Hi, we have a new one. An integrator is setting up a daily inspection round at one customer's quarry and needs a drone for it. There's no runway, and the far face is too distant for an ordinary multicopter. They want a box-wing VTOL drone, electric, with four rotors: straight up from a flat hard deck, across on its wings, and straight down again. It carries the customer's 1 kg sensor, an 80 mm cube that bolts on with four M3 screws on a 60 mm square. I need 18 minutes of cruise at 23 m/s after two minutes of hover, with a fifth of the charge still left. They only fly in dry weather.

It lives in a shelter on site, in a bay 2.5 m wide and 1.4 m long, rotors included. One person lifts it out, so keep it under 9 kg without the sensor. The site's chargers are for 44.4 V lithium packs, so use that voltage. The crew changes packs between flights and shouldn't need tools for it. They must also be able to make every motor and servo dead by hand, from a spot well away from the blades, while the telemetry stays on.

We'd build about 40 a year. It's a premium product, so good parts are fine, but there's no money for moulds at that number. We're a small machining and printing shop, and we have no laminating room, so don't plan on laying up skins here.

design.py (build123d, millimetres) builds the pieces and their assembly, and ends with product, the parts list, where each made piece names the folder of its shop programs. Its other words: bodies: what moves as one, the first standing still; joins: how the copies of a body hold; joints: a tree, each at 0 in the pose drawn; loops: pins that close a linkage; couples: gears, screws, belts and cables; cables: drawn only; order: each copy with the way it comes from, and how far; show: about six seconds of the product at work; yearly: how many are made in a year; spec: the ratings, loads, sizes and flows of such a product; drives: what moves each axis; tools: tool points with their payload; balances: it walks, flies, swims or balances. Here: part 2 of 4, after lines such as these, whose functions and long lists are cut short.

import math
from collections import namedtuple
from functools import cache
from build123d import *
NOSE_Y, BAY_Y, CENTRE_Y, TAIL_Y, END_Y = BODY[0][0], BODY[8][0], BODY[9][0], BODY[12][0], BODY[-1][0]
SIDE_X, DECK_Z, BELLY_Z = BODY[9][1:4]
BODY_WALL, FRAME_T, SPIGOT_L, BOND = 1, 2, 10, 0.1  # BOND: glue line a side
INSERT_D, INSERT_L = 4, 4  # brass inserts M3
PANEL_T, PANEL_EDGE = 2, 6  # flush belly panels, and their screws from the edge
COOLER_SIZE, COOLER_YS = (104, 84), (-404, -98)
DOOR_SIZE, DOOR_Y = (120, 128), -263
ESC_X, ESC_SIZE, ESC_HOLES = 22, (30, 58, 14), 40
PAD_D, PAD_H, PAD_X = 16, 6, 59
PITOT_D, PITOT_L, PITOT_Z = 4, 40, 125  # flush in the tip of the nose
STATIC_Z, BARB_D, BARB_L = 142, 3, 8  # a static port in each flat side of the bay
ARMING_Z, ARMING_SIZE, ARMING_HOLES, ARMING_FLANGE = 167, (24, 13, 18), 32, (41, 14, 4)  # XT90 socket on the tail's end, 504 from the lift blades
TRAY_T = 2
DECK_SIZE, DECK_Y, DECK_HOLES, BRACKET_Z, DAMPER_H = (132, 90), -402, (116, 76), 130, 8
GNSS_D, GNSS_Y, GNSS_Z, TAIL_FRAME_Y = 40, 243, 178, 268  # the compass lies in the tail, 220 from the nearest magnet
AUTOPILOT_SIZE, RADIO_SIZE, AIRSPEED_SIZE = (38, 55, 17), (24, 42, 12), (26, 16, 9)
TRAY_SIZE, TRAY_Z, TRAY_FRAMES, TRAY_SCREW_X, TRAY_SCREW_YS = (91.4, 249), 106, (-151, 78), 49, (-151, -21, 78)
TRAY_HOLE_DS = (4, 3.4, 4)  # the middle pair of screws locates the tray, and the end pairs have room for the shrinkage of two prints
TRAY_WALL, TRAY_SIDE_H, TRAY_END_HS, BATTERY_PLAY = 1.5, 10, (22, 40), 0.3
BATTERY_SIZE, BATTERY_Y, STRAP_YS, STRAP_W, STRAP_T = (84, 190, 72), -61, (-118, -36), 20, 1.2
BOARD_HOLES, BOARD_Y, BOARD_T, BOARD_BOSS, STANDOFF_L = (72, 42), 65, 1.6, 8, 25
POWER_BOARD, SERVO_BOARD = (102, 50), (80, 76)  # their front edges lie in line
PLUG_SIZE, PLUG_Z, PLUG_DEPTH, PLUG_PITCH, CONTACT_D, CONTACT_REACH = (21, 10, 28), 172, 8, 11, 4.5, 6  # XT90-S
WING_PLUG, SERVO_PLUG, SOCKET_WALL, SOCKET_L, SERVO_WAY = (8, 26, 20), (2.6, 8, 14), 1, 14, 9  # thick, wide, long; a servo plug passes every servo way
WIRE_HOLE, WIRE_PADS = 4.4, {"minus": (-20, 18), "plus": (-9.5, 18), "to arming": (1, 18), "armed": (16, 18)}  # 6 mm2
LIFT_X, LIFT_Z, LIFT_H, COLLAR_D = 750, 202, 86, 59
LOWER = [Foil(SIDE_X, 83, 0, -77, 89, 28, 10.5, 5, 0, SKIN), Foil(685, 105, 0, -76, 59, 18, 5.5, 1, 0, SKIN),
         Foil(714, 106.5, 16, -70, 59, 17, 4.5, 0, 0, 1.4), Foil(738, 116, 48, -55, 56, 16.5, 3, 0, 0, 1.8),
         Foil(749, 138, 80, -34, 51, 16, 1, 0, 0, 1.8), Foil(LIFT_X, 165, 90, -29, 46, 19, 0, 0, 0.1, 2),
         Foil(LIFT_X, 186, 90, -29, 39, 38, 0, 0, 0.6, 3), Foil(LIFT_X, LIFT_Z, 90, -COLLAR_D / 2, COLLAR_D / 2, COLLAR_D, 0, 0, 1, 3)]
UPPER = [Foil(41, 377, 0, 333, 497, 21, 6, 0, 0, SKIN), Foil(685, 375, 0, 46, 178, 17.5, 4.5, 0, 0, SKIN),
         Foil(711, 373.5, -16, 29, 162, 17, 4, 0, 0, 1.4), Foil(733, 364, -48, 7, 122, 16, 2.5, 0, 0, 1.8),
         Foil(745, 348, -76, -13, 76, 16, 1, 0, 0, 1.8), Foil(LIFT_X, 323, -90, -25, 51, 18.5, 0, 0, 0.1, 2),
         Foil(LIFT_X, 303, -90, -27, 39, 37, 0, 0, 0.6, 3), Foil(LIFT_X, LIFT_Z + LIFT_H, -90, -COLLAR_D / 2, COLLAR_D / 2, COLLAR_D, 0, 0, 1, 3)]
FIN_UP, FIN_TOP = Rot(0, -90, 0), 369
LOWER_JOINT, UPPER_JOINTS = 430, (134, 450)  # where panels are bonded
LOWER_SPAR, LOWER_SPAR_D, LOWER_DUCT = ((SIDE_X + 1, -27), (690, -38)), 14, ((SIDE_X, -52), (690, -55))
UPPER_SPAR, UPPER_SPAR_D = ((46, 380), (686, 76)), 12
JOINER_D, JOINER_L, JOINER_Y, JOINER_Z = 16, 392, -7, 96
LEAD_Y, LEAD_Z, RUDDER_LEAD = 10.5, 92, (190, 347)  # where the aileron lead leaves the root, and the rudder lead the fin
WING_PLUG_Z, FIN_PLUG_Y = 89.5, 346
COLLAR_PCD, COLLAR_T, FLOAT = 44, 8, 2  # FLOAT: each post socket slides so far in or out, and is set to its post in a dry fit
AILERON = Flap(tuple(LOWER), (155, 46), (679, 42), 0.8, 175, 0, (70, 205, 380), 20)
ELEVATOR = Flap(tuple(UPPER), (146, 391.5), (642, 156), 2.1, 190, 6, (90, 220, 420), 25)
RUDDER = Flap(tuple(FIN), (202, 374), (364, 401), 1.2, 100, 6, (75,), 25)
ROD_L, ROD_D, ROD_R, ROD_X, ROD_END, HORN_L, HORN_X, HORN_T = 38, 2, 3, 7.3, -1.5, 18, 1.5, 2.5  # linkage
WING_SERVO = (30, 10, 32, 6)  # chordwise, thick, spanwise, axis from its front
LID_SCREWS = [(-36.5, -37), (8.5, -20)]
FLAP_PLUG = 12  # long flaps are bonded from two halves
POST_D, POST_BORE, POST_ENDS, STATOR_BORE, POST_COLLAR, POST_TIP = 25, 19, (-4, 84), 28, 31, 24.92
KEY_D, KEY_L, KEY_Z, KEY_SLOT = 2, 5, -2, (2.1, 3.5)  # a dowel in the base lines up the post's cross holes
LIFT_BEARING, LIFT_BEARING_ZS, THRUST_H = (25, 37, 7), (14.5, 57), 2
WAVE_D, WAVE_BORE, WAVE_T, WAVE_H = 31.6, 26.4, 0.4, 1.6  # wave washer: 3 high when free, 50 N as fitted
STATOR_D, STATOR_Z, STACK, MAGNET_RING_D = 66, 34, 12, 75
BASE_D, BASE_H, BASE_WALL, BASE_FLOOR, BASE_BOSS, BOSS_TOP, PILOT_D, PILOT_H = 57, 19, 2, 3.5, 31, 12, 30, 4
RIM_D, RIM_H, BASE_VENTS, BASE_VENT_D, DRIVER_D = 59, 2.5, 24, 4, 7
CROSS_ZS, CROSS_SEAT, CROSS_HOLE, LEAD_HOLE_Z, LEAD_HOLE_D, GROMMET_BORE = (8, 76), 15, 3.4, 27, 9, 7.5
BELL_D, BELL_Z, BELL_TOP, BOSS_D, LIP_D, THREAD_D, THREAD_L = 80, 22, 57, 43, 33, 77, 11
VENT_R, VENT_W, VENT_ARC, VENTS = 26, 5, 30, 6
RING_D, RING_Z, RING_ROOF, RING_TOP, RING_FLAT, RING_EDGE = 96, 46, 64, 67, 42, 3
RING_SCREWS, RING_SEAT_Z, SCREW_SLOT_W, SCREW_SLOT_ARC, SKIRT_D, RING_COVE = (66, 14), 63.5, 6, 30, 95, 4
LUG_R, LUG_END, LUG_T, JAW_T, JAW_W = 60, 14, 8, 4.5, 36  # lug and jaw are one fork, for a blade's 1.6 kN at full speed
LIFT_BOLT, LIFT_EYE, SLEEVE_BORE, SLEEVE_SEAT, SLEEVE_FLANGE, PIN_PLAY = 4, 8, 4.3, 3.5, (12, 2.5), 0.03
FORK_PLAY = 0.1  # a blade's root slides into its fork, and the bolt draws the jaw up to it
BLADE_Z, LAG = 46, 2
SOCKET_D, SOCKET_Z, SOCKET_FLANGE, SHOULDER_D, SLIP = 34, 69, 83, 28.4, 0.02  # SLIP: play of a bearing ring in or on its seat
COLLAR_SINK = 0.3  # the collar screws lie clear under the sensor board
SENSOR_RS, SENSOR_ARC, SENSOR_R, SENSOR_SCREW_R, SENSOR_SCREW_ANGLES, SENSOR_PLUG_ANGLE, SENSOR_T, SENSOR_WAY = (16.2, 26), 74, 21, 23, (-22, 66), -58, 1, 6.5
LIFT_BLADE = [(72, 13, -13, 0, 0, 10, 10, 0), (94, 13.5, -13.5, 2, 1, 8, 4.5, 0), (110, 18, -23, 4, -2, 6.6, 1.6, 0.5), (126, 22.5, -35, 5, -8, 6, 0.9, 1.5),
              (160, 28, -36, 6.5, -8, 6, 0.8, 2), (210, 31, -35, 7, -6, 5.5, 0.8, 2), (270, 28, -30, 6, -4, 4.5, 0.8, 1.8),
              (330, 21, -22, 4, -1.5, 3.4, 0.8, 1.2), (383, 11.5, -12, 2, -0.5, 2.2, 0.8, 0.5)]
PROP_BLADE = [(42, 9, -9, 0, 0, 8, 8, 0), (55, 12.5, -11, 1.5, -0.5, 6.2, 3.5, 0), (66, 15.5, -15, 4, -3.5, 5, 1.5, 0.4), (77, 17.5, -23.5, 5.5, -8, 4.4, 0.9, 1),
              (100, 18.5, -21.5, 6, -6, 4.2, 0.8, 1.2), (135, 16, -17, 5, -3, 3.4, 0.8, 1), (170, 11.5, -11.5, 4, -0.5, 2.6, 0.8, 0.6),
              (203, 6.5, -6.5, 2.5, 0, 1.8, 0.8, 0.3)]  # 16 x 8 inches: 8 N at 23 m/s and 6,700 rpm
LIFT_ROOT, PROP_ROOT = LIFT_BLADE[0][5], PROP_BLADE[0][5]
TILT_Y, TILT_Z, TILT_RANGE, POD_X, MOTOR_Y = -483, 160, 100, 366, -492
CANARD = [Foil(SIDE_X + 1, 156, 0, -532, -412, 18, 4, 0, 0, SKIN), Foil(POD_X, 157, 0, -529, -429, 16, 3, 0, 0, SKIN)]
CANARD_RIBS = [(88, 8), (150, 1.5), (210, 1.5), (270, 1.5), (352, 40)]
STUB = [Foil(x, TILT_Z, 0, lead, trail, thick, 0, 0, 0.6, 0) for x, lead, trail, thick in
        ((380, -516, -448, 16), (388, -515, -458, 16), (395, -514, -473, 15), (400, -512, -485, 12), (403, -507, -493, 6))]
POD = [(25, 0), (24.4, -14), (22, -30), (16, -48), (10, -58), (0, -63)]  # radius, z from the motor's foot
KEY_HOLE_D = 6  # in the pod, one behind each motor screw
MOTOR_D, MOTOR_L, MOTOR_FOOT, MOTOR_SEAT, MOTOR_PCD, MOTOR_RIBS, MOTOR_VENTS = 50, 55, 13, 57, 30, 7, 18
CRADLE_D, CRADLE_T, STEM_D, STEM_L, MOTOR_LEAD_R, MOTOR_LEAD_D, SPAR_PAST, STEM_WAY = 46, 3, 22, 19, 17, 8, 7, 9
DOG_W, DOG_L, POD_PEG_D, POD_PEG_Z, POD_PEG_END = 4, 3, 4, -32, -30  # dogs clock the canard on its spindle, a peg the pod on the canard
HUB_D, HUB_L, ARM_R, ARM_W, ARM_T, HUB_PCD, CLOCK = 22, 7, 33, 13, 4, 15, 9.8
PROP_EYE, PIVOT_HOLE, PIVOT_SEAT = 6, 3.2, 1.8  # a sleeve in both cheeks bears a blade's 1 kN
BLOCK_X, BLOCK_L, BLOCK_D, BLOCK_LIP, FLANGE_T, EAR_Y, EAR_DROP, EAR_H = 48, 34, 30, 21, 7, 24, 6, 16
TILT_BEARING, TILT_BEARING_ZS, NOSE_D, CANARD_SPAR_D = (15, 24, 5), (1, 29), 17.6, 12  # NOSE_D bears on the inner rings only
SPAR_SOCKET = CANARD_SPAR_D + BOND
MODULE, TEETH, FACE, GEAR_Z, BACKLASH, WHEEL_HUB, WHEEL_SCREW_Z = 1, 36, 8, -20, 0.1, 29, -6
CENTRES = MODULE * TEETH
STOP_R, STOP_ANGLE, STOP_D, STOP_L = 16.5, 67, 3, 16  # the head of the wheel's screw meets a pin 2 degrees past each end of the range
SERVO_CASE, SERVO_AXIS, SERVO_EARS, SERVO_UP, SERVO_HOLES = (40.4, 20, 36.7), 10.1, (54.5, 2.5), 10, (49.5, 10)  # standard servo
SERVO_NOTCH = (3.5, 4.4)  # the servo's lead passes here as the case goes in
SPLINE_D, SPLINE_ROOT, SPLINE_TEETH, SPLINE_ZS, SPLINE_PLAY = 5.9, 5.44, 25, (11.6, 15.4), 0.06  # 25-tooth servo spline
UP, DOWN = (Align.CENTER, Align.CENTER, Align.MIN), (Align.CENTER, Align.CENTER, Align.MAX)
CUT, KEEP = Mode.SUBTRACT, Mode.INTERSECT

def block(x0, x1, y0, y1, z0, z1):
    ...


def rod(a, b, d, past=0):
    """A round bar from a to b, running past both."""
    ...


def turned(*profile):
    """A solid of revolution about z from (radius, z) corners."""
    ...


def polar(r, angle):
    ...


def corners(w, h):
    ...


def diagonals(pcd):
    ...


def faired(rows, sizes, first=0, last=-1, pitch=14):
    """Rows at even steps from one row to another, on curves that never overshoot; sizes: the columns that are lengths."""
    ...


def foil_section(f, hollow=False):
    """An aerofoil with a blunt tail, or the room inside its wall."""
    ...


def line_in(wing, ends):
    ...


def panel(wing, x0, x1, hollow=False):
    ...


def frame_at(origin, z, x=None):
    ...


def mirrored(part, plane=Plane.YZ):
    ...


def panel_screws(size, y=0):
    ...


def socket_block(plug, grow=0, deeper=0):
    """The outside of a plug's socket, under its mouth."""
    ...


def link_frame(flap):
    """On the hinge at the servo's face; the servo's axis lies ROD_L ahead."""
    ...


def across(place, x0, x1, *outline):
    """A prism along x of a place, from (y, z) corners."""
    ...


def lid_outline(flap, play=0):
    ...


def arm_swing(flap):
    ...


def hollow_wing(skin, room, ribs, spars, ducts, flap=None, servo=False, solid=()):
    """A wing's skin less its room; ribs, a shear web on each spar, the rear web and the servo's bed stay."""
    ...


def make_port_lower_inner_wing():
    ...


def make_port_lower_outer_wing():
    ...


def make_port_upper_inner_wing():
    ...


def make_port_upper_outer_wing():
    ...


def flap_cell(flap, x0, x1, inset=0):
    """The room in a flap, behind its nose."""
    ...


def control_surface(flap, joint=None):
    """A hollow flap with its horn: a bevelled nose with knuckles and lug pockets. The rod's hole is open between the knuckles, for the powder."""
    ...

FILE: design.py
@cache
def inner_flap(flap, joint):
    """Up to the joint, with a rib there and a plug that enters the outer half."""
    with BuildPart() as half:
        add(control_surface(flap, joint))
        add(block(0, joint, -600, 600, 0, 450), mode=KEEP)
        add(flap_cell(flap, joint, joint + FLAP_PLUG, 1.5 * BOND))
    return half.part


@cache
def outer_flap(flap, joint):
    with BuildPart() as half:
        add(control_surface(flap, joint))
        add(block(joint, LIFT_X, -600, 600, 0, 450), mode=KEEP)
    return half.part


def make_port_inner_aileron():
    return inner_flap(AILERON, LOWER_JOINT)


def make_port_outer_aileron():
    return outer_flap(AILERON, LOWER_JOINT)


def make_port_inner_elevator():
    return inner_flap(ELEVATOR, UPPER_JOINTS[1])


def make_port_outer_elevator():
    return outer_flap(ELEVATOR, UPPER_JOINTS[1])


def make_rudder():
    return control_surface(RUDDER)


@cache
def servo_lid(flap):
    """A flush cover that clamps the servo in its pocket"""
    link = link_frame(flap)
    with BuildPart() as lid:
        add(panel(flap.wing, flap.start[0], flap.end[0]))
        add(lid_outline(flap), mode=KEEP)
        add(arm_swing(flap), mode=CUT)
        for x, y in LID_SCREWS:
            add([link * rod((x, y, -20), (x, y, -6.5), 4.8), link * rod((x, y, -7), (x, y, 0), 2.4)], mode=CUT)
    return lid.part


def make_port_aileron_servo_lid():
    return servo_lid(AILERON)


def make_port_elevator_servo_lid():
    return servo_lid(ELEVATOR)


def make_rudder_servo_lid():
    return servo_lid(RUDDER)


def make_pushrod():
    with BuildPart() as wire:
        with BuildLine(Plane.XZ) as path:
            FilletPolyline((-ROD_L / 2, ROD_END), (-ROD_L / 2, ROD_X), (ROD_L / 2, ROD_X), (ROD_L / 2, ROD_END), radius=ROD_R)
        with BuildSketch(Plane((-ROD_L / 2, 0, ROD_END))):
            Circle(ROD_D / 2)
        sweep(path=path.wire())
    return wire.part


def make_wing_servo_case():
    chord, thick, long, axis = WING_SERVO
    with BuildPart() as case:
        with Locations((chord / 2 - axis, 0, 0)):
            Box(chord, thick, long, align=DOWN)
        fillet(case.edges().filter_by(Axis.Z), 1.5)
        Cylinder(2.7, 3, align=DOWN, mode=CUT)
    return case.part


def make_wing_servo_arm():
    with BuildPart() as arm:
        with BuildSketch(Plane.XY.offset(HORN_X)):
            Circle(3.7)
            Polygon((0, -3.2), (HORN_L, -2.2), (HORN_L, 2.2), (0, 3.2), align=None)
            with Locations((HORN_L, 0)):
                Circle(2.6)
                Circle(ROD_D / 2 + 0.05, mode=CUT)
        extrude(amount=HORN_T)
        add(rod((0, 0, -2.9), (0, 0, HORN_X + HORN_T + 0.6), 5.3))
    return arm.part


# ======================================================================== Canard and pod

MOTOR_FRAME = frame_at((POD_X, MOTOR_Y, TILT_Z), (0, -1, 0), (1, 0, 0))  # z forward from the motor's foot, x outboard
SPAR_Z = MOTOR_Y - TILT_Y


def pod_body(grow=0):
    with BuildPart() as pod:
        with BuildSketch(Plane.XZ):
            with BuildLine():
                points = [(r + grow * (r > 0), z - grow * (r == 0)) for r, z in POD]
                Spline(*points, tangents=((0, -1), (-1, 0)))
                Polyline(points[-1], (0, 0), points[0])
            make_face()
        revolve()
    return pod.part


def motor_room():
    return rod((0, 0, 0), (0, 0, MOTOR_L), MOTOR_D + 1.6)


def pod_peg(play=0):
    r, end = (POD_PEG_D + play) / 2, -POD_PEG_END + 2 * play
    return frame_at((0, 0, POD_PEG_Z), (-1, 0, 0)) * turned((0, 0), (r, 0), (r, end - 0.8), (r - 0.8, end), (0, end))


@cache
def make_port_canard():
    spar = [Vector(x, TILT_Y, TILT_Z) for x in (CANARD[0].x, POD_X)]
    ducts = [rod(*line_in(CANARD, ((80, y), (300, y))), 7) for y in (TILT_Y - 20, TILT_Y + 18)]
    with BuildPart() as canard:
        add(hollow_wing(panel(CANARD, CANARD[0].x, POD_X - 3), panel(CANARD, CANARD[0].x, POD_X - 3, True), CANARD_RIBS, [(spar, CANARD_SPAR_D)], ducts))
        add(WHEEL_FRAME * block(0.2 - NOSE_D / 2, NOSE_D / 2 - 0.2, 0.05 - DOG_W / 2, DOG_W / 2 - 0.05, SPINDLE_END - DOG_L + 0.2, SPINDLE_END + 1))
        add([MOTOR_FRAME * cut for cut in (pod_body(0.2), motor_room(), pod_peg(2 * BOND))], mode=CUT)
        add(rod(*spar, CANARD_SPAR_D + 2 * BOND, DOG_L + 1), mode=CUT)
    return canard.part


@cache
def make_port_pod():
    """The fairing behind the motor, with the canard's rounded tip."""
    bore = CRADLE_D / 2 + 0.15
    with BuildPart() as pod:
        add([pod_body(), pod_peg()])
        add(MOTOR_FRAME.inverse() * Solid.make_loft([foil_section(f) for f in STUB]))
        add(motor_room(), mode=CUT)
        add(turned((0, 1), (bore, 1), (bore, -12), (20.4, -30), (14.4, -47.5), (8.4, -57), (0, -61)), mode=CUT)
        add(rod((0, 0, SPAR_Z), (-40, 0, SPAR_Z), CANARD_SPAR_D + 0.4), mode=CUT)
        with Locations(*diagonals(MOTOR_PCD)):
            Hole(KEY_HOLE_D / 2)
    return pod.part


def make_cradle():
    with BuildPart() as cradle:
        add(turned((0, 0), (CRADLE_D / 2, 0), (CRADLE_D / 2, -CRADLE_T), (STEM_D / 2, -CRADLE_T), (STEM_D / 2, -STEM_L + 0.5), (STEM_D / 2 - 0.5, -STEM_L), (0, -STEM_L)))
        with Locations(*diagonals(MOTOR_PCD)):
            Hole(1.7)
        with PolarLocations(MOTOR_LEAD_R, 2):
            Hole(MOTOR_LEAD_D / 2)
        socket, way = SPAR_SOCKET / 2, STEM_WAY / 2  # the spar stops on the drill's cone
        add(frame_at((0, 0, SPAR_Z), (1, 0, 0)) * turned((0, -STEM_D), (socket, -STEM_D), (socket, SPAR_PAST), (way, SPAR_PAST + 0.6 * (socket - way)), (way, STEM_D), (0, STEM_D)), mode=CUT)
    return cradle.part


def make_motor_base():
    with BuildPart() as base:
        add(turned((0, 0), (MOTOR_D / 2 - 0.5, 0), (MOTOR_D / 2, 0.5), (MOTOR_D / 2, MOTOR_FOOT), (22, MOTOR_FOOT), (22, 7), (8, 7), (8, 46), (3.1, 46), (3.1, 3), (0, 3)))
        with Locations(*diagonals(MOTOR_PCD)):
            Cylinder(1.5, 6, align=UP, mode=CUT)
        with Locations((MOTOR_LEAD_R, 0)):
            Hole(MOTOR_LEAD_D / 2)
        with Locations((0, 0, MOTOR_FOOT)), PolarLocations(MOTOR_D / 2 - 1.5, MOTOR_VENTS):
            Box(5, 5.5, 2, align=DOWN, mode=CUT)
    return base.part


def wound_stator(bore, d, z0, stack, overhang, slots):
    """A lamination stack with the end turns of its coils."""
    with BuildPart() as stator:
        add(turned((bore / 2, z0), (d / 2, z0), (d / 2, z0 + stack), (bore / 2, z0 + stack)))
        with BuildSketch(Plane.XY.offset(z0 - overhang)):
            with PolarLocations(0.38 * d, slots):
                RectangleRounded(0.19 * d, 1.7 * d / slots, 0.6 * d / slots)
        extrude(amount=stack + 2 * overhang)
    return stator.part


def make_motor_windings():
    return wound_stator(16, 42, MOTOR_FOOT + 3, 22, 3.5, 12)


def make_motor_bell():
    r, low = MOTOR_D / 2, MOTOR_FOOT + 1.2
    with BuildPart() as bell:
        add(turned((21.5, low), (r, low), (r, MOTOR_L - 1.5), (r - 1.5, MOTOR_L), (HUB_D / 2, MOTOR_L), (HUB_D / 2, MOTOR_SEAT), (1.98, MOTOR_SEAT), (1.98, MOTOR_SEAT + 6),
                   (0, MOTOR_SEAT + 6), (0, 4), (3, 4), (3, 47), (HUB_D / 2, 47), (HUB_D / 2, 52), (21.5, 52)))
        for k in range(MOTOR_RIBS):
            z = low + 3.5 + 5 * k
            add(turned((r - 1.2, z), (r + 1, z), (r + 1, z + 1.6), (r - 1.2, z + 1.6)), mode=CUT)
        with BuildSketch(Plane.XY.offset(MOTOR_L)):
            with PolarLocations(17, 10):
                RectangleRounded(8.5, 6.5, 2)
        extrude(amount=-4, mode=CUT)
        with Locations(*[(x, y, MOTOR_SEAT) for x, y in diagonals(HUB_PCD)]):
            Cylinder(1.5, 9, align=DOWN, mode=CUT)
    return bell.part


def three_arms():
    with BuildSketch() as arms:
        with PolarLocations(ARM_R / 2, 3):
            SlotCenterToCenter(ARM_R, ARM_W)
        fillet(arms.vertices().filter_by(lambda v: math.hypot(v.X, v.Y) < ARM_W), 34)
    return arms.sketch


def arm_pins():
    return [polar(ARM_R, 120 * k) for k in range(3)]


def make_propeller_hub():
    with BuildPart() as hub:
        Cylinder(HUB_D / 2, HUB_L + ARM_T + PROP_ROOT, align=UP)
        extrude(Pos(0, 0, HUB_L) * three_arms(), ARM_T)
        Hole(2)
        with Locations(*diagonals(HUB_PCD), *arm_pins()):
            Hole(PIVOT_HOLE / 2)
        with Locations(*[(x, y, HUB_L + ARM_T) for x, y in arm_pins()]):
            Cylinder(PROP_EYE / 2, PIVOT_SEAT, align=DOWN, mode=CUT)
    return hub.part


def make_propeller_plate():
    with BuildPart() as plate:
        extrude(three_arms(), ARM_T)
        Hole(2)
        with Locations(*[(x, y, ARM_T) for x, y in diagonals(HUB_PCD) + arm_pins()]):
            CounterSinkHole(PIVOT_HOLE / 2, 3.36, counter_sink_angle=90)
        with Locations(*arm_pins()):
            Cylinder(PROP_EYE / 2, PIVOT_SEAT, align=UP, mode=CUT)
    return plate.part


def pivot_sleeve_profile():
    """The outside from one end. The sleeve is 0.4 short of its seats, so the screw clamps the blade."""
    r, half = (PROP_EYE - PIN_PLAY) / 2, PROP_ROOT / 2 + PIVOT_SEAT - 0.2
    return [(r - 0.3, half), (r, half - 0.3), (r, 0.3 - half), (r - 0.3, -half)]


def make_pivot_sleeve():
    profile = pivot_sleeve_profile()
    return turned((PIVOT_HOLE / 2, profile[0][1]), *profile, (PIVOT_HOLE / 2, profile[-1][1]))


def blade_section(r, lead, trail, high, low, thick, land, camber):
    top, bottom = [], []
    for k in range(13):
        s = (k / 12) ** 1.6
        half = land / 2 + (thick - land) / 2 * 1.95 * ((s + 0.02) ** 0.5 - 0.02 ** 0.5 + 0.3 * s) * (1 - s) ** 1.15
        mean = high + (low - high) * s + 4 * camber * s * (1 - s)
        top.append(Vector(r, lead + (trail - lead) * s, mean + half))
        bottom.append(Vector(r, lead + (trail - lead) * s, mean - half))
    curves = [Edge.make_spline(side, parameters=list(range(13))) for side in (top, bottom)]
    return Wire([curves[0], Edge.make_line(top[-1], bottom[-1]), curves[1], Edge.make_line(bottom[0], top[0])])


def blade(rows, pivot, hole):
    """A blade along x that turns toward +y and pulls toward +z, with a flat root round its eye."""
    r, half, thick = rows[0][0], rows[0][1], rows[0][5]
    with BuildPart() as part:
        add(Solid.make_loft([blade_section(*row) for row in faired(rows, [0], pitch=rows[-1][0] / 90)]))
        with BuildSketch():
            with Locations((pivot, 0)):
                Circle(half)
                Rectangle(r - pivot, 2 * half, align=(Align.MIN, Align.CENTER))
                Circle(hole / 2, mode=CUT)
        extrude(amount=thick / 2, both=True)
    return part.part


@cache
def make_port_lift_blade():
    return blade(LIFT_BLADE, LUG_R, LIFT_EYE)


@cache
def make_port_propeller_blade():
    return blade(PROP_BLADE, ARM_R, PROP_EYE)


# ======================================================================== Starboard pieces

def make_starboard_lower_inner_wing():
    return mirrored(make_port_lower_inner_wing())


def make_starboard_lower_outer_wing():
    return mirrored(make_port_lower_outer_wing())


def make_starboard_upper_inner_wing():
    return mirrored(make_port_upper_inner_wing())


def make_starboard_upper_outer_wing():
    return mirrored(make_port_upper_outer_wing())


def make_starboard_canard():
    return mirrored(make_port_canard())


def make_starboard_aileron_servo_lid():
    return mirrored(make_port_aileron_servo_lid())


def make_starboard_elevator_servo_lid():
    return mirrored(make_port_elevator_servo_lid())


def make_starboard_inner_aileron():
    return mirrored(make_port_inner_aileron())


def make_starboard_outer_aileron():
    return mirrored(make_port_outer_aileron())


def make_starboard_inner_elevator():
    return mirrored(make_port_inner_elevator())


def make_starboard_outer_elevator():
    return mirrored(make_port_outer_elevator())


def make_starboard_pod():
    return mirrored(make_port_pod(), Plane.XZ)


def make_starboard_lift_blade():
    return mirrored(make_port_lift_blade(), Plane.XZ)


def make_starboard_propeller_blade():
    return mirrored(make_port_propeller_blade(), Plane.XZ)


# ======================================================================== Lift unit

BELL_LIP = LIFT_BEARING_ZS[1] + LIFT_BEARING[2]
MAGNET_SEAT, SOCKET_NOSE, LIFT_SEAT = STATOR_Z + STACK + 0.5, BELL_LIP + 0.3, LIFT_BEARING[1] + SLIP
WAVE_Z = LIFT_BEARING_ZS[1] - THRUST_H - WAVE_H

COVER_TOP, RELIEF_D = BELL_Z + THREAD_L - 2, THREAD_D + 0.2  # thread M77 x 1


def cross_screws(z):
    return [frame_at((0, s * CROSS_SEAT, z), (0, s, 0)) for s in (1, -1)]


SENSOR_TURN = 90  # the board lies to one side of its lead's hole


def sensor_screws(turn=0):
    return [polar(SENSOR_SCREW_R, turn + angle) for angle in SENSOR_SCREW_ANGLES]


def post_profile():
    """The outside from the foot up: each end slides in its 6805 and its socket; between them the stator's seat, and a collar for it and the wave washer."""
    (z0, z1), shoulder = POST_ENDS, LIFT_BEARING_ZS[0] + LIFT_BEARING[2]
    end, tip, mid, collar, top = (POST_D - SLIP) / 2, POST_TIP / 2, STATOR_BORE / 2 - 0.02, POST_COLLAR / 2, STATOR_Z + STACK
    return [(end - 0.6, z0), (end, z0 + 0.6), (end, shoulder), (mid, shoulder), (mid, top), (collar, top), (collar, WAVE_Z), (end, WAVE_Z),
            (end, SOCKET_NOSE), (tip, SOCKET_NOSE + 0.5), (tip, z1 - 3), (tip - 1, z1)]


def make_post():
    with BuildPart() as post:
        add(turned((POST_BORE / 2, POST_ENDS[0]), *post_profile(), (POST_BORE / 2, POST_ENDS[1])))
        add([rod((0, -POST_D, z), (0, POST_D, z), 3) for z in CROSS_ZS], mode=CUT)
        add(rod((0, 0, LEAD_HOLE_Z), (POST_D, 0, LEAD_HOLE_Z), LEAD_HOLE_D), mode=CUT)  # for the phase leads
        add(block(-POST_D, 0, -KEY_SLOT[0] / 2, KEY_SLOT[0] / 2, POST_ENDS[0], POST_ENDS[0] + KEY_SLOT[1]), mode=CUT)
    return post.part


def base_vents():
    """Angle and diameter; two are wider, and pass the cross screws."""
    return [(angle, DRIVER_D if angle % 180 == 90 else BASE_VENT_D) for angle in range(0, 360, 360 // BASE_VENTS)]


def screw_boss(d):
    """A boss with flats for the cross screws."""
    with BuildSketch() as outline:
        Circle(d / 2)
        Rectangle(d + 2, 2 * CROSS_SEAT, mode=KEEP)
    return outline.sketch


def make_lift_base():
    r, seat = BASE_D / 2, LIFT_BEARING_ZS[0]
    with BuildPart() as base:
        add(turned((POST_D / 2, -PILOT_H), (PILOT_D / 2 - 0.5, -PILOT_H), (PILOT_D / 2, 0.5 - PILOT_H), (PILOT_D / 2, 0), (RIM_D / 2, 0), (RIM_D / 2, RIM_H), (r, RIM_H), (r, BASE_H),
                   (r - BASE_WALL, BASE_H), (r - BASE_WALL, BASE_FLOOR), (SHOULDER_D / 2, BASE_FLOOR), (SHOULDER_D / 2, seat), (POST_D / 2 + 0.4, seat), (POST_D / 2, seat - 0.4)))
        extrude(Pos(0, 0, BASE_FLOOR) * screw_boss(BASE_BOSS), BOSS_TOP - BASE_FLOOR)
        Hole(POST_D / 2)
        add([rod((*polar(r - 4, angle), CROSS_ZS[0]), (*polar(r + 1, angle), CROSS_ZS[0]), d) for angle, d in base_vents()], mode=CUT)
        add(rod((0, 0, KEY_Z), (-PILOT_D, 0, KEY_Z), KEY_D), mode=CUT)
        with Locations(*cross_screws(CROSS_ZS[0])):
            Cylinder(CROSS_HOLE / 2, 4, align=DOWN, mode=CUT)
        with Locations(*[(x, y, BASE_FLOOR) for x, y in diagonals(COLLAR_PCD)]):
            CounterSinkHole(1.7, 3.36 + COLLAR_SINK, 5, 90)
        with Locations(*[(x, y, BASE_FLOOR) for x, y in sensor_screws(SENSOR_TURN)]):
            Cylinder(1, 5, align=DOWN, mode=CUT)
        with Locations((SENSOR_R, 0, BASE_FLOOR)):
            Cylinder(SENSOR_WAY / 2, 5, align=DOWN, mode=CUT)
    return base.part


def socket_profile():
    """The outside from the nose up. The nose stands 0.3 over the floating inner ring."""
    return [(SHOULDER_D / 2, SOCKET_NOSE), (SHOULDER_D / 2, SOCKET_Z), (SOCKET_D / 2, SOCKET_Z), (SOCKET_D / 2, SOCKET_FLANGE), (BASE_D / 2, SOCKET_FLANGE), (BASE_D / 2, LIFT_H),
            (PILOT_D / 2, LIFT_H), (PILOT_D / 2, LIFT_H + PILOT_H - 0.5), (PILOT_D / 2 - 0.5, LIFT_H + PILOT_H)]


def socket_slots():
    with BuildSketch() as slots:
        with Locations(*diagonals(COLLAR_PCD)):
            SlotCenterToCenter(2 * FLOAT, 3.4)
    return slots.sketch


def make_post_socket():
    with BuildPart() as socket:
        add(turned(*socket_profile(), (POST_BORE / 2, LIFT_H + PILOT_H), (POST_BORE / 2, POST_ENDS[1]), (POST_D / 2, POST_ENDS[1]), (POST_D / 2, SOCKET_NOSE + 0.6), (POST_D / 2 + 0.6, SOCKET_NOSE)))
        add([block(-SOCKET_D, SOCKET_D, s * CROSS_SEAT, s * SOCKET_D, SOCKET_Z, SOCKET_FLANGE) for s in (1, -1)], mode=CUT)
        with Locations(*cross_screws(CROSS_ZS[1])):
            Cylinder(CROSS_HOLE / 2, 4, align=DOWN, mode=CUT)
        extrude(Pos(0, 0, SOCKET_FLANGE) * socket_slots(), LIFT_H - SOCKET_FLANGE, mode=CUT)
    return socket.part


def bell_bore():
    """The inside above the thread: magnet seat, web, 6805 seat and lip."""
    seat = LIFT_SEAT / 2
    return [(MAGNET_RING_D / 2, BELL_Z + THREAD_L), (MAGNET_RING_D / 2, MAGNET_SEAT), (36.5, MAGNET_SEAT), (36.5, BELL_TOP - 6), (29.5, BELL_TOP - 6), (29.5, BELL_TOP - 3),
            (seat + 0.6, BELL_TOP - 3), (seat, BELL_TOP - 2.4), (seat, BELL_LIP), (LIP_D / 2, BELL_LIP), (LIP_D / 2, BELL_LIP + 2)]


def make_lift_bell():
    with BuildPart() as bell:
        add(turned((BELL_D / 2, BELL_Z), (THREAD_D / 2, BELL_Z), (THREAD_D / 2, COVER_TOP), (RELIEF_D / 2, COVER_TOP), (RELIEF_D / 2, BELL_Z + THREAD_L), *bell_bore(), (BOSS_D / 2 - 1, BELL_LIP + 2), (BOSS_D / 2, BELL_LIP + 1),
                   (BOSS_D / 2, BELL_TOP), (BELL_D / 2 - 0.5, BELL_TOP), (BELL_D / 2, BELL_TOP - 0.5)))
        with BuildSketch(Plane.XY.offset(BELL_TOP)):
            with PolarLocations(0, VENTS):
                SlotArc(Edge.make_circle(VENT_R, start_angle=-VENT_ARC / 2, end_angle=VENT_ARC / 2), VENT_W)
        extrude(amount=-4, mode=CUT)
        with Locations(*[(x, y, BELL_TOP) for x, y in corners(*RING_SCREWS)]):
            Cylinder(1.5, 7, align=DOWN, mode=CUT)
    return bell.part


COVER_LIP, COVER_BORE = LIFT_BEARING_ZS[0], 72
COVER_VENTS = [polar(32.5, 45 * k) for k in range(8)]  # they also take a pin spanner


def make_bell_cover():
    r, seat = THREAD_D / 2, LIFT_SEAT / 2
    with BuildPart() as cover:
        add(turned((LIP_D / 2, COVER_LIP - 1.5), (BOSS_D / 2, COVER_LIP - 1.5), (BOSS_D / 2, BELL_Z - 2), (BELL_D / 2 - 0.8, BELL_Z - 2), (BELL_D / 2, BELL_Z - 1.2), (BELL_D / 2, BELL_Z),
                   (r - 0.8, BELL_Z), (r - 0.8, BELL_Z + 2), (r, BELL_Z + 2), (r, COVER_TOP - 0.6), (r - 0.6, COVER_TOP), (COVER_BORE / 2, COVER_TOP), (COVER_BORE / 2, BELL_Z),
                   (seat + 0.4, BELL_Z), (seat, BELL_Z - 0.4), (seat, COVER_LIP), (LIP_D / 2, COVER_LIP)))
        with Locations(*[(x, y, BELL_Z) for x, y in COVER_VENTS]):
            Cylinder(2.5, 4, align=DOWN, mode=CUT)
    return cover.part


def lugged(d):
    """A disc with two tapered blade lugs."""
    with BuildSketch() as outline:
        Circle(d / 2)
        with PolarLocations(0, 2):
            Polygon((36, -13), (LUG_R, -LUG_END / 2 + 0.5), (LUG_R, LUG_END / 2 - 0.5), (36, 13), align=None)
        fillet(outline.vertices().filter_by(lambda v: abs(v.X) < d / 2 and abs(v.Y) > 1), 8)
        with PolarLocations(LUG_R, 2):
            Circle(LUG_END / 2)
    return outline.sketch


def flatted(d, flat):
    with BuildSketch() as outline:
        Circle(d / 2)
        Rectangle(2 * flat, d + 2, mode=KEEP)
    return outline.sketch


def ring_pocket():
    with BuildSketch() as pocket:
        add(flatted(RING_D - 5, RING_FLAT - 4))
        with GridLocations(RING_SCREWS[0] + 8, 0, 2, 1):
            Rectangle(20, RING_SCREWS[1] + 12, mode=CUT)
        fillet(pocket.vertices().filter_by(lambda v: abs(abs(v.X) - RING_FLAT + 4) < 0.1), 3.5)
    return pocket.sketch


def ring_window():
    with BuildSketch() as window:
        add(flatted(72, RING_SCREWS[0] / 2 - 6))
        fillet(window.vertices(), 16)
    return window.sketch


def jaws():
    with BuildSketch() as outline:
        add(lugged(SKIRT_D))
        Rectangle(2 * (LUG_R + LUG_END), JAW_W, mode=KEEP)
    return outline.sketch


LUG_Z, JAW_Z = BLADE_Z + LIFT_ROOT / 2, BLADE_Z - LIFT_ROOT / 2 - FORK_PLAY - JAW_T
THROAT, SCREW_SLOT_R = LUG_R - LIFT_BLADE[0][1] - 1, math.hypot(*RING_SCREWS) / 2

def make_blade_ring():
    """Crown, lugs, skirt and jaws; each blade's slot parts a lug from its jaw."""
    top = LUG_Z + LUG_T
    with BuildPart() as coves:
        with BuildSketch(Plane.XZ):
            with Locations((0, top)):
                Rectangle(2 * (RING_FLAT + RING_COVE), RING_COVE, align=(Align.CENTER, Align.MIN))
            with Locations(*[(s * (RING_FLAT + RING_COVE), top + RING_COVE) for s in (1, -1)]):
                Circle(RING_COVE, mode=CUT)
        extrude(amount=RING_D, both=True)
        extrude(Pos(0, 0, top) * lugged(RING_D), RING_COVE, mode=KEEP)
    with BuildPart() as ring:
        extrude(Pos(0, 0, top) * flatted(RING_D, RING_FLAT), RING_TOP - top)
        chamfer(ring.edges().group_by(Axis.Z)[-1], RING_EDGE)
        add(coves.part)
        extrude(Pos(0, 0, LUG_Z) * lugged(RING_D), LUG_T)
        extrude(Pos(0, 0, RING_Z) * lugged(SKIRT_D), LUG_Z - RING_Z)
        extrude(Pos(0, 0, JAW_Z) * jaws(), RING_Z - JAW_Z)
        add([block(s * THROAT, s * RING_D, -RING_D, RING_D, JAW_Z + JAW_T, LUG_Z) for s in (1, -1)], mode=CUT)
        extrude(Pos(0, 0, JAW_Z) * ring_pocket(), RING_ROOF - JAW_Z, mode=CUT)
        extrude(Pos(0, 0, JAW_Z) * ring_window(), RING_TOP - JAW_Z, mode=CUT)
        with Locations((0, 0, BELL_TOP)):
            Cylinder(BELL_D / 2 + 0.05, BELL_TOP - JAW_Z, align=DOWN, mode=CUT)
        with BuildSketch(Plane.XY.offset(RING_TOP)):
            with PolarLocations(0, 2):
                SlotArc(Edge.make_circle(SCREW_SLOT_R, start_angle=-SCREW_SLOT_ARC / 2, end_angle=SCREW_SLOT_ARC / 2), SCREW_SLOT_W)
        extrude(amount=RING_SEAT_Z - RING_TOP, mode=CUT)
        with Locations(*corners(*RING_SCREWS)):
            Hole(1.7)
        with Locations((0, 0, LUG_Z + SLEEVE_SEAT)), PolarLocations(LUG_R, 2):
            Cylinder(LIFT_EYE / 2, LUG_Z + SLEEVE_SEAT - JAW_Z, align=DOWN, mode=CUT)
            Cylinder(LIFT_BOLT / 2, LUG_T, align=UP, mode=CUT)
    return ring.part


def blade_sleeve_profile():
    """The outside from the tip. The tip is 0.3 short of its seat, so the flange draws the jaw onto the blade."""
    r, tip, (flange, thick) = (LIFT_EYE - PIN_PLAY) / 2, LUG_Z + SLEEVE_SEAT - 0.3 - JAW_Z, SLEEVE_FLANGE
    return [(r - 0.4, tip), (r, tip - 0.4), (r, 0), (flange / 2, 0), (flange / 2, -thick)]


def make_blade_sleeve():
    profile, sink = blade_sleeve_profile(), 1.12 * LIFT_BOLT
    return turned((SLEEVE_BORE / 2, profile[0][1]), *profile, (sink, -SLEEVE_FLANGE[1]), (SLEEVE_BORE / 2, sink - SLEEVE_BORE / 2 - SLEEVE_FLANGE[1]))


def sensor_outline():
    with BuildSketch() as board:
        Circle(SENSOR_RS[1])
        Circle(SENSOR_RS[0], mode=CUT)
        Polygon((0, 0), polar(40, -SENSOR_ARC), (40, -30), (40, 30), polar(40, SENSOR_ARC), align=None, mode=KEEP)
    return board.sketch


def make_sensor_board():
    with BuildPart() as board:
        extrude(sensor_outline(), SENSOR_T)
        with Locations(*sensor_screws()):
            Hole(1.1)
    return board.part


def make_lift_stator():
    return wound_stator(STATOR_BORE, STATOR_D, STATOR_Z, STACK, 3.5, 18)


def make_lift_magnet_ring():
    with BuildPart() as ring:
        add(turned((35.7, STATOR_Z - 0.5), (MAGNET_RING_D / 2 - 0.03, STATOR_Z - 0.5), (MAGNET_RING_D / 2 - 0.03, MAGNET_SEAT), (35.7, MAGNET_SEAT)))
        with Locations((0, 0, STATOR_Z)), PolarLocations(STATOR_D / 2 + 1.75, 20):
            Box(2.5, 8.5, STACK, align=UP)
    return ring.part


def make_wave_spring():
    crest = lambda r: Edge.make_spline([(*polar(r, 10 * k), (WAVE_H - WAVE_T) / 2 * (1 + polar(1, 30 * k)[0])) for k in range(36)], periodic=True)
    with BuildPart() as spring:
        extrude(Face.make_surface_from_curves(crest(WAVE_BORE / 2), crest(WAVE_D / 2)), amount=WAVE_T, dir=(0, 0, 1))
    return spring.part


THRUST_BORE = POST_D + 0.1
THRUST_PROFILE = [(SHOULDER_D / 2, THRUST_H), (SHOULDER_D / 2, THRUST_H - 0.7), (POST_COLLAR / 2, THRUST_H - 0.7), (POST_COLLAR / 2, 0)]


def make_thrust_collar():
    """Passes the wave washer's push to the upper inner ring alone."""
    return turned((THRUST_BORE / 2, THRUST_H), *THRUST_PROFILE, (THRUST_BORE / 2, 0))


# ======================================================================== Tilt drive, all of it

TILT_FRAME = frame_at((BLOCK_X, TILT_Y, TILT_Z), (1, 0, 0), (0, 0, -1))  # z outboard, x down
SERVO_MIDDLE = CENTRES - SERVO_AXIS + SERVO_CASE[0] / 2


def servo_screws():
    return [(SERVO_MIDDLE + x, y) for x, y in corners(*SERVO_HOLES)]


def stop_pins():
    return [polar(STOP_R, 180 + s * STOP_ANGLE) for s in (1, -1)]


def make_stop_pin():
    """Slotted spring pin ISO 8752, drawn driven in."""
    with BuildPart() as pin:
        Cylinder(STOP_D / 2, STOP_L, align=DOWN)
        chamfer(pin.edges().filter_by(GeomType.CIRCLE), 0.6, 0.3)
        Cylinder(STOP_D / 2 - 0.6, STOP_L, align=DOWN, mode=CUT)
        with Locations((0, -STOP_D / 2)):
            Box(0.36, STOP_D, STOP_L, align=DOWN, mode=CUT)
    return pin.part


def block_outline():
    with BuildSketch() as outline:
        Circle(BLOCK_D / 2)
        with Locations((EAR_DROP - EAR_H / 2, 0)):
            Rectangle(EAR_H, 2 * EAR_Y + 8)
        Rectangle(SERVO_MIDDLE + SERVO_HOLES[0] / 2 + 4, SERVO_CASE[1] + 9, align=(Align.MIN, Align.CENTER))
        fillet(outline.vertices().filter_by(lambda v: EAR_DROP - 1 < v.X and abs(v.Y) < BLOCK_D / 2), 4.2)
        fillet(outline.vertices().filter_by(lambda v: abs(v.X - EAR_DROP + EAR_H) < 0.1 and abs(v.Y) < BLOCK_D / 2), 4.2)
    return outline.sketch


def servo_window():
    with BuildSketch() as window:
        with Locations((SERVO_MIDDLE, 0)):
            RectangleRounded(SERVO_CASE[0] + 1, SERVO_CASE[1] + 1, 2.2)
            SlotOverall(SERVO_CASE[0] + 1 + 2 * SERVO_NOTCH[0], SERVO_NOTCH[1])
    return window.sketch


def make_tilt_block():
    seat, lip = TILT_BEARING[1] / 2, TILT_BEARING_ZS[0]
    with BuildPart() as part:
        extrude(block_outline(), FLANGE_T)
        Cylinder(BLOCK_D / 2, BLOCK_L, align=UP)
        chamfer(part.edges().group_by(Axis.Z)[-1], 0.5)
        add(turned((0, 0), (BLOCK_LIP / 2, 0), (BLOCK_LIP / 2, lip), (seat, lip), (seat, BLOCK_L - 0.4), (seat + 0.4, BLOCK_L), (0, BLOCK_L)), mode=CUT)  # both 6802 seats
        extrude(servo_window(), FLANGE_T, mode=CUT)
        with Locations(*servo_screws(), *stop_pins()):
            Cylinder(1.5, FLANGE_T, align=UP, mode=CUT)
        add([rod((-20, y, FLANGE_T / 2), (20, y, FLANGE_T / 2), 3.4) for y in (EAR_Y, -EAR_Y)], mode=CUT)
    return part.part


SPACER = (TILT_BEARING[1] - 0.1, 21, TILT_BEARING_ZS[1] - TILT_BEARING_ZS[0] - TILT_BEARING[2])
SPINDLE_END, SPINDLE_BORE = CANARD[0].x - BLOCK_X, 8


def make_bearing_spacer():
    return tube(*SPACER)


def spindle_profile():
    """The outside from the inner end: one sliding seat for the wheel and both 6802, then the collar."""
    r = (TILT_BEARING[0] - SLIP) / 2
    return [(r - 0.6, GEAR_Z), (r, GEAR_Z + 0.6), (r, BLOCK_L), (NOSE_D / 2, BLOCK_L), (NOSE_D / 2, SPINDLE_END)]


def make_spindle():
    socket = SPAR_SOCKET / 2
    with BuildPart() as spindle:
        add(turned((SPINDLE_BORE / 2, GEAR_Z), *spindle_profile(), (socket, SPINDLE_END), (socket, 0), (SPINDLE_BORE / 2, 0)))
        add(rod((0, 0, WHEEL_SCREW_Z), (10, 0, WHEEL_SCREW_Z), 3), mode=CUT)
        with Locations((0, 0, SPINDLE_END)):
            Box(2 * NOSE_D, DOG_W, DOG_L, align=DOWN, mode=CUT)
    return spindle.part


def gear_outline():
    """Involute teeth of 20 degrees, one of them on +x."""
    pitch = MODULE * TEETH / 2
    base, root, tip = pitch * math.cos(math.radians(20)), pitch - 1.25 * MODULE, pitch + MODULE
    roll = lambda r: math.sqrt((r / base) ** 2 - 1) - math.acos(base / r)
    half = lambda r: math.degrees((math.pi * MODULE / 2 - BACKLASH) / (2 * pitch) + roll(pitch) - roll(max(r, base)))
    edges, flank = [], (root, pitch - 0.2 * MODULE, tip)
    for a in (360 * k / TEETH for k in range(TEETH)):
        rising, falling = [polar(r, a - half(r)) for r in flank], [polar(r, a + half(r)) for r in flank[::-1]]
        edges += [Edge.make_three_point_arc(*rising), Edge.make_line(rising[-1], falling[0]), Edge.make_three_point_arc(*falling),
                  Edge.make_line(falling[-1], polar(root, a + 360 / TEETH - half(root)))]
    return Face(Wire(edges))


WHEEL_SEAT = WHEEL_HUB / 2 - 0.4


def make_tilt_wheel():
    with BuildPart() as wheel:
        extrude(Pos(0, 0, GEAR_Z) * gear_outline(), FACE)
        add(turned((0, GEAR_Z + FACE), (WHEEL_HUB / 2, GEAR_Z + FACE), (WHEEL_HUB / 2, -1), (NOSE_D / 2, -1), (NOSE_D / 2, TILT_BEARING_ZS[0]), (0, TILT_BEARING_ZS[0])))
        Hole(TILT_BEARING[0] / 2)
        add([rod((0, 0, WHEEL_SCREW_Z), (20, 0, WHEEL_SCREW_Z), 3.1), rod((WHEEL_SEAT, 0, WHEEL_SCREW_Z), (20, 0, WHEEL_SCREW_Z), 6)], mode=CUT)
    return wheel.part


PINION_WEB = -GEAR_Z - SPLINE_ZS[1]


def spline_corners(play=0):
    return [polar(((SPLINE_ROOT if k % 2 else SPLINE_D) + play) / 2, 180 * k / SPLINE_TEETH) for k in range(2 * SPLINE_TEETH)]


def make_tilt_pinion():
    with BuildPart() as pinion:
        extrude(gear_outline(), FACE)
        Hole(1.6)
        with BuildSketch(Plane.XY.offset(PINION_WEB)):
            Polygon(*spline_corners(SPLINE_PLAY), align=None)
        extrude(amount=FACE, mode=CUT)
    return pinion.part


def make_tilt_servo_case():
    (long, wide, high), middle = SERVO_CASE, SERVO_AXIS - SERVO_CASE[0] / 2
    with BuildPart() as case:
        with Locations((middle, 0, SERVO_UP)):
            Box(long, wide, high, align=DOWN)
        fillet(case.edges().filter_by(Axis.Z), 1)
        with BuildSketch():
            with Locations((middle, 0)):
                RectangleRounded(SERVO_EARS[0], wide, 1.6)
                with Locations(*corners(*SERVO_HOLES)):
                    Circle(1.7, mode=CUT)
        extrude(amount=SERVO_EARS[1])
        Cylinder(6.5, SPLINE_ZS[0], align=UP)
        with Locations((0, 0, SPLINE_ZS[0])):
            Hole(SPLINE_D / 2 + 0.2, 2)
    return case.part


def make_tilt_servo_output():
    with BuildPart() as output:
        add(rod((0, 0, SPLINE_ZS[0] - 2), (0, 0, SPLINE_ZS[0]), SPLINE_D + 0.3))
        with BuildSketch(Plane.XY.offset(SPLINE_ZS[0])):
            Polygon(*spline_corners(), align=None)
        extrude(amount=SPLINE_ZS[1] - SPLINE_ZS[0])
        with Locations((0, 0, SPLINE_ZS[1])):
            Hole(1.5, 4.8)
    return output.part


# ======================================================================== Panels, trays and equipment, all of it

def belly_panel(size, holes=()):
    with BuildPart() as plate:
        with BuildSketch():
            RectangleRounded(*size, PANEL_EDGE)
            with Locations(*panel_screws(size), *holes):
                Circle(1.7, mode=CUT)
        extrude(amount=PANEL_T)
    return plate.part


def make_cooling_plate():
    return belly_panel(COOLER_SIZE, corners(2 * ESC_X, ESC_HOLES))


def make_payload_door():
    """The payload bolts to the four inner holes."""
    return belly_panel(DOOR_SIZE, corners(60, 60))


def make_avionics_tray():
    with BuildPart() as tray:
        with BuildSketch():
            RectangleRounded(*DECK_SIZE, 6)
            with Locations(*corners(*DECK_HOLES)):
                Circle(1.7, mode=CUT)
            with Locations(*corners(72, 70)):
                SlotOverall(28, 10, mode=CUT)
            with Locations((-42, 0)):
                RectangleRounded(32, 46, 6, mode=CUT)
        extrude(amount=TRAY_T)
    return tray.part


def board_holes():
    return [(x, BOARD_Y + y) for x, y in corners(*BOARD_HOLES)]


def make_battery_tray():
    """Its end walls hold the pack fore and aft, and the high one keeps it off the boards."""
    half, (wide, long, _) = TRAY_SIZE[0] / 2, BATTERY_SIZE
    front, rear = (BATTERY_Y + e * (long / 2 + BATTERY_PLAY) for e in (-1, 1))
    y0, y1, side = front - TRAY_T, rear + TRAY_T, TRAY_T + TRAY_SIDE_H
    low, high = (TRAY_T + h for h in TRAY_END_HS)
    with BuildPart() as tray:
        with BuildSketch():
            with Locations((0, y0 + TRAY_SIZE[1] / 2)):
                Rectangle(*TRAY_SIZE)
            with Locations(*[(0, y) for y in TRAY_SCREW_YS]):
                SlotCenterToCenter(2 * TRAY_SCREW_X, 7)
            for y, d in zip(TRAY_SCREW_YS, TRAY_HOLE_DS):
                with Locations((TRAY_SCREW_X, y), (-TRAY_SCREW_X, y)):
                    Circle(d / 2, mode=CUT)
            with Locations(*[(s * (wide + STRAP_T) / 2, y) for s in (1, -1) for y in STRAP_YS]):
                SlotOverall(STRAP_W + 5, 3, rotation=90, mode=CUT)
            for y, length in ((-140, 16), (sum(STRAP_YS) / 2, 56), (6, 44), (BOARD_Y, 40)):
                with Locations((0, y)):
                    RectangleRounded(60, length, 6, mode=CUT)
        extrude(amount=TRAY_T)
        add([block(-half, half, y0, front, 0, low), block(-half, half, rear, y1, 0, high)])
        for s in (1, -1):
            x = s * (half - TRAY_WALL / 2)
            add(across(HERE, x - TRAY_WALL / 2, x + TRAY_WALL / 2, (y0, 0), (y0, low), (y0 + 24, side), (y1 - 36, side), (y1, high), (y1, 0)))
            add([block(s * (wide / 2 + BATTERY_PLAY), s * half, y, y + 3, 0, side) for y in (front + 8, rear - 11)])
        with Locations(*board_holes()):
            Cylinder(4, TRAY_T + BOARD_BOSS, align=UP)
            Hole(INSERT_D / 2)
    return tray.part


def bare_board(size):
    with BuildPart() as board:
        with BuildSketch():
            with Locations((0, (size[1] - POWER_BOARD[1]) / 2)):
                RectangleRounded(*size, 3)
            with Locations(*corners(*BOARD_HOLES)):
                Circle(1.6, mode=CUT)
        extrude(amount=BOARD_T)
    return board.part


def make_servo_board():
    return bare_board(SERVO_BOARD)


def make_power_board():
    with BuildPart() as board:
        add(bare_board(POWER_BOARD))
        with Locations(*WIRE_PADS.values()):
            Hole(WIRE_HOLE / 2)
    return board.part


def boxed(size, r, sockets=()):
    """A bought unit in a case, with sockets (x, y, width, length) in its top."""
    with BuildPart() as unit:
        Box(*size, align=UP)
        fillet(unit.edges().filter_by(Axis.Z), r)
        chamfer(unit.edges().group_by(Axis.Z)[-1], r / 3)
        for x, y, w, l in sockets:
            with Locations((x, y, size[2])):
                Box(w, l, 4, align=DOWN, mode=CUT)
    return unit.part


def make_speed_controller():
    with BuildPart() as unit:
        add(boxed(ESC_SIZE, 3))
        with Locations((0, 0, ESC_SIZE[2])), GridLocations(4, 0, 6, 1):
            Box(1.8, ESC_SIZE[1] - 24, 2.5, align=DOWN, mode=CUT)
        with GridLocations(0, ESC_HOLES, 1, 2):
            Cylinder(1.5, 5.5, align=UP, mode=CUT)
    return unit.part


def make_battery():
    with BuildPart() as pack:
        add(boxed(BATTERY_SIZE, 3))
        with Locations((0, BATTERY_SIZE[1] / 2, PLUG_Z - TRAY_Z - TRAY_T)):
            Box(PLUG_SIZE[0] + 0.2, 2 * PLUG_DEPTH, PLUG_SIZE[1] + 0.2, mode=CUT)
            with GridLocations(PLUG_PITCH, 0, 2, 1):
                Cylinder(CONTACT_D / 2 - 0.01, 2 * (PLUG_DEPTH + CONTACT_REACH + 1), rotation=(90, 0, 0), mode=CUT)
    return pack.part


def make_plug():
    with BuildPart() as plug:
        Box(*PLUG_SIZE, align=UP)
        with GridLocations(PLUG_PITCH, 0, 2, 1):
            Hole(CONTACT_D / 2)
    return plug.part


def make_arming_socket():
    with BuildPart() as socket:
        with BuildSketch():
            RectangleRounded(*ARMING_FLANGE[:2], 4)
            with GridLocations(ARMING_HOLES, 0, 2, 1):
                Circle(1.7, mode=CUT)
        extrude(amount=-ARMING_FLANGE[2])
        with Locations((0, 0, ARMING_MOUTH)):
            Box(*ARMING_SIZE, align=DOWN)
            Box(*PLUG_SIZE[:2], PLUG_DEPTH, align=DOWN, mode=CUT)
    return socket.part


def make_arming_plug():
    """Its two contacts are bridged inside; the eye takes a finger loop."""
    with BuildPart() as plug:
        Box(*PLUG_SIZE[:2], 20, align=UP)
        with BuildSketch(Plane.XZ):
            with Locations((0, 23)):
                Circle(8)
                Circle(3, mode=CUT)
        extrude(amount=2, both=True)
    return plug.part


def keyed(plug):
    """A plug's section, with two bevels that let it in one way only."""
    with BuildSketch() as section:
        Rectangle(*plug[:2])
        chamfer(section.vertices().group_by(Axis.X)[-1], plug[0] / 4)
    return section.sketch


def make_lead_socket(plug):
    with BuildPart() as socket:
        add(socket_block(plug))
        extrude(keyed(plug), -PLUG_DEPTH, mode=CUT)
    return socket.part


def make_lead_plug(plug):
    with BuildPart() as part:
        extrude(Pos(0, 0, -PLUG_DEPTH) * keyed(plug), plug[2])
    return part.part


def make_hose_tee():
    with BuildPart() as tee:
        Box(6, 4, 4, align=UP)
        add([rod((-BARB_L, 0, 2), (BARB_L, 0, 2), BARB_D), rod((0, 0, 2), (0, 0, 2 + BARB_L), BARB_D)])
    return tee.part


def make_autopilot():
    return boxed(AUTOPILOT_SIZE, 3, [(0, 22, 24, 4), (-11, 8, 4, 10), (11, 8, 4, 10), (-11, -8, 4, 10), (11, -8, 4, 10), (0, -22, 9, 4)])


def make_gnss():
    return turned((0, 0), (GNSS_D / 2, 0), (GNSS_D / 2, 9), (GNSS_D / 2 - 1.5, 12), (GNSS_D / 2 - 5, 13.5), (0, 13.5))


def make_pitot():
    return turned((1.6, 0), (PITOT_D / 2, 0), (PITOT_D / 2, PITOT_L), (1, PITOT_L), (1, 2))


def make_strap():
    with BuildPart() as strap:
        with BuildSketch(Plane.XZ):
            RectangleRounded(BATTERY_SIZE[0] + 2 * STRAP_T, BATTERY_SIZE[2] + TRAY_T + 2 * STRAP_T, STRAP_T)
            Rectangle(BATTERY_SIZE[0], BATTERY_SIZE[2] + TRAY_T, mode=CUT)
        extrude(amount=STRAP_W / 2, both=True)
    return strap.part


# ======================================================================== Standard parts

@cache
def tube(d, bore, length):
    return turned((bore / 2, 0), (d / 2, 0), (d / 2, length), (bore / 2, length))


@cache
def screw(kind, d, length):
    """Socket screws: cap ISO 4762, button ISO 7380, flat ISO 10642; and pan, a tapping screw."""
    r = d / 2
    head = {"cap": [(r, 0), (0.75 * d + 0.45, 0), (0.75 * d + 0.45, 0.9 * d), (0.75 * d + 0.2, d), (0, d)],
            "button": [(r, 0), (0.95 * d, 0), (0.95 * d, 0.1 * d), (0.75 * d, 0.38 * d), (0.4 * d, 0.55 * d), (0, 0.55 * d)],
            "pan": [(r, 0), (0.95 * d, 0), (0.95 * d, 0.5 * d), (0.62 * d, 0.83 * d), (0, 0.83 * d)],
            "flat": [(r, -0.62 * d), (1.12 * d, 0), (0, 0)]}[kind]
    with BuildPart() as part:
        add(turned((0, -length), (0.76 * r, -length), (r, 0.12 * d - length), *head))
        with BuildSketch(Plane.XY.offset(head[-1][1])):
            RegularPolygon(0.33 * d, 6, major_radius=False)
        extrude(amount=-0.4 * d, mode=CUT)
    return part.part


def make_nut():
    with BuildPart() as nut:
        with BuildSketch():
            RegularPolygon(2.75, 6, major_radius=False)
            Circle(1.5, mode=CUT)
        extrude(amount=2.4)
    return nut.part


def make_standoff(length):
    with BuildPart() as standoff:
        add(turned((0, -6), (1.2, -6), (1.5, -5.7), (1.5, -0.75), (1.18, -0.75), (1.18, 0), (2.8, 0), (3.25, 0.45), (3.25, length - 0.45), (2.8, length),
                   (1.5, length), (1.5, length - 6), (0, length - 6)))
        with BuildSketch():
            RegularPolygon(2.75, 6, major_radius=False, rotation=30)
        extrude(amount=length, both=True, mode=KEEP)
    return standoff.part


def make_locknut():
    with BuildPart() as nut:
        add(make_nut())
        add(turned((1.5, 2.4), (2.6, 2.4), (2.2, 4), (1.5, 4)))
    return nut.part


def make_damper():
    return turned((0, -5), (1.5, -5), (1.5, 0), (4, 0), (4, 1), (3.4, DAMPER_H / 2), (4, DAMPER_H - 1), (4, DAMPER_H), (1.5, DAMPER_H), (1.5, DAMPER_H - 4.8), (0, DAMPER_H - 4.8))


def make_pad():
    return turned((0, 0), (PAD_D / 2, 0), (PAD_D / 2 - 1.3, -PAD_H), (0, -PAD_H))


def make_insert():
    return turned((1.5, 0), (INSERT_D / 2, 0), (INSERT_D / 2, -INSERT_L), (1.5, -INSERT_L))


def make_dowel(d, length):
    return turned((0, 0), (0.4 * d, 0), (d / 2, 0.1 * d), (d / 2, length - 0.1 * d), (0.4 * d, length), (0, length))


def bar(d, length):
    return Solid.make_cylinder(d / 2, length)


def stock_length(ends):
    return math.floor((ends[1] - ends[0]).length)


def bearing_ring(size, outer):
    bore, d, wide = size
    middle = bore + 0.32 * (d - bore)
    return tube(d, middle + 0.5, wide) if outer else tube(middle, bore, wide)


# ======================================================================== Assembly. Where there is one a side, port comes first

HERE, FLIP = Location(), Rot(180, 0, 0)
LIFT_FRAME = Pos(LIFT_X, 0, LIFT_Z)
PROP_FRAME = MOTOR_FRAME * Rot(0, 0, 180 + CLOCK) * Pos(0, 0, MOTOR_SEAT)
PLATE_Z = HUB_L + ARM_T + PROP_ROOT
WHEEL_FRAME = TILT_FRAME * Rot(0, 0, 180 + TILT_RANGE / 2)
SERVO_FRAME = TILT_FRAME * Pos(CENTRES, 0, 0) * Rot(0, 180, 0)
PLUG_FRAME = Pos(0, BATTERY_Y + BATTERY_SIZE[1] / 2 - PLUG_DEPTH, PLUG_Z) * Rot(-90, 0, 0)
ARMING_FRAME, ARMING_MOUTH = frame_at((0, END_Y + ARMING_FLANGE[2], ARMING_Z), (0, 1, 0), (1, 0, 0)), 3.5
WING_SOCKET = frame_at((SIDE_X, LOWER_DUCT[0][1], WING_PLUG_Z), (1, 0, 0), (0, 0, 1))
AILERON_SOCKET = frame_at((SIDE_X, LEAD_Y, LEAD_Z), (1, 0, 0), (0, 1, 0))
FIN_SOCKET = Pos(SERVO_PLUG[0] / 2 + SOCKET_WALL + BOND / 2, FIN_PLUG_Y, FIN_TOP)
LIFT_BLADES = [LIFT_FRAME * Rot(0, 0, a) * Pos(LUG_R, 0, BLADE_Z) * Rot(0, 0, lag) * Pos(-LUG_R, 0, 0) for a, lag in ((0, LAG), (180, -LAG))]
PROP_BLADES = [PROP_FRAME * Rot(0, 0, 120 * k) * Pos(0, 0, PLATE_Z - PROP_ROOT / 2) for k in range(3)]
PANELS = [(COOLER_SIZE, COOLER_YS[0]), (COOLER_SIZE, COOLER_YS[1]), (DOOR_SIZE, DOOR_Y)]
PANEL_HOLES = [hole for size, y in PANELS for hole in panel_screws(size, y)]
PADS = [(0, TILT_Y + EAR_Y), (PAD_X, JOINER_Y), (-PAD_X, JOINER_Y)]  # each under a bulkhead
ESCS = [(s * ESC_X, y) for y in COOLER_YS for s in (1, -1)]
CANARD_SPAR = [Vector(x, TILT_Y, TILT_Z) for x in (BLOCK_X, POD_X + SPAR_PAST)]
SPARS = {"lower": line_in(LOWER, LOWER_SPAR), "upper": line_in(UPPER, UPPER_SPAR)}


def arming_screws():
    return [ARMING_FRAME * Pos(s * ARMING_HOLES / 2, 0, 0) for s in (1, -1)]


def placed(piece, places):
    return [place * piece for place in places]


def at(points, z, turn=HERE):
    return [Pos(x, y, z) * turn for x, y in points]


def raised(*heights):
    return [Pos(0, 0, z) for z in heights]
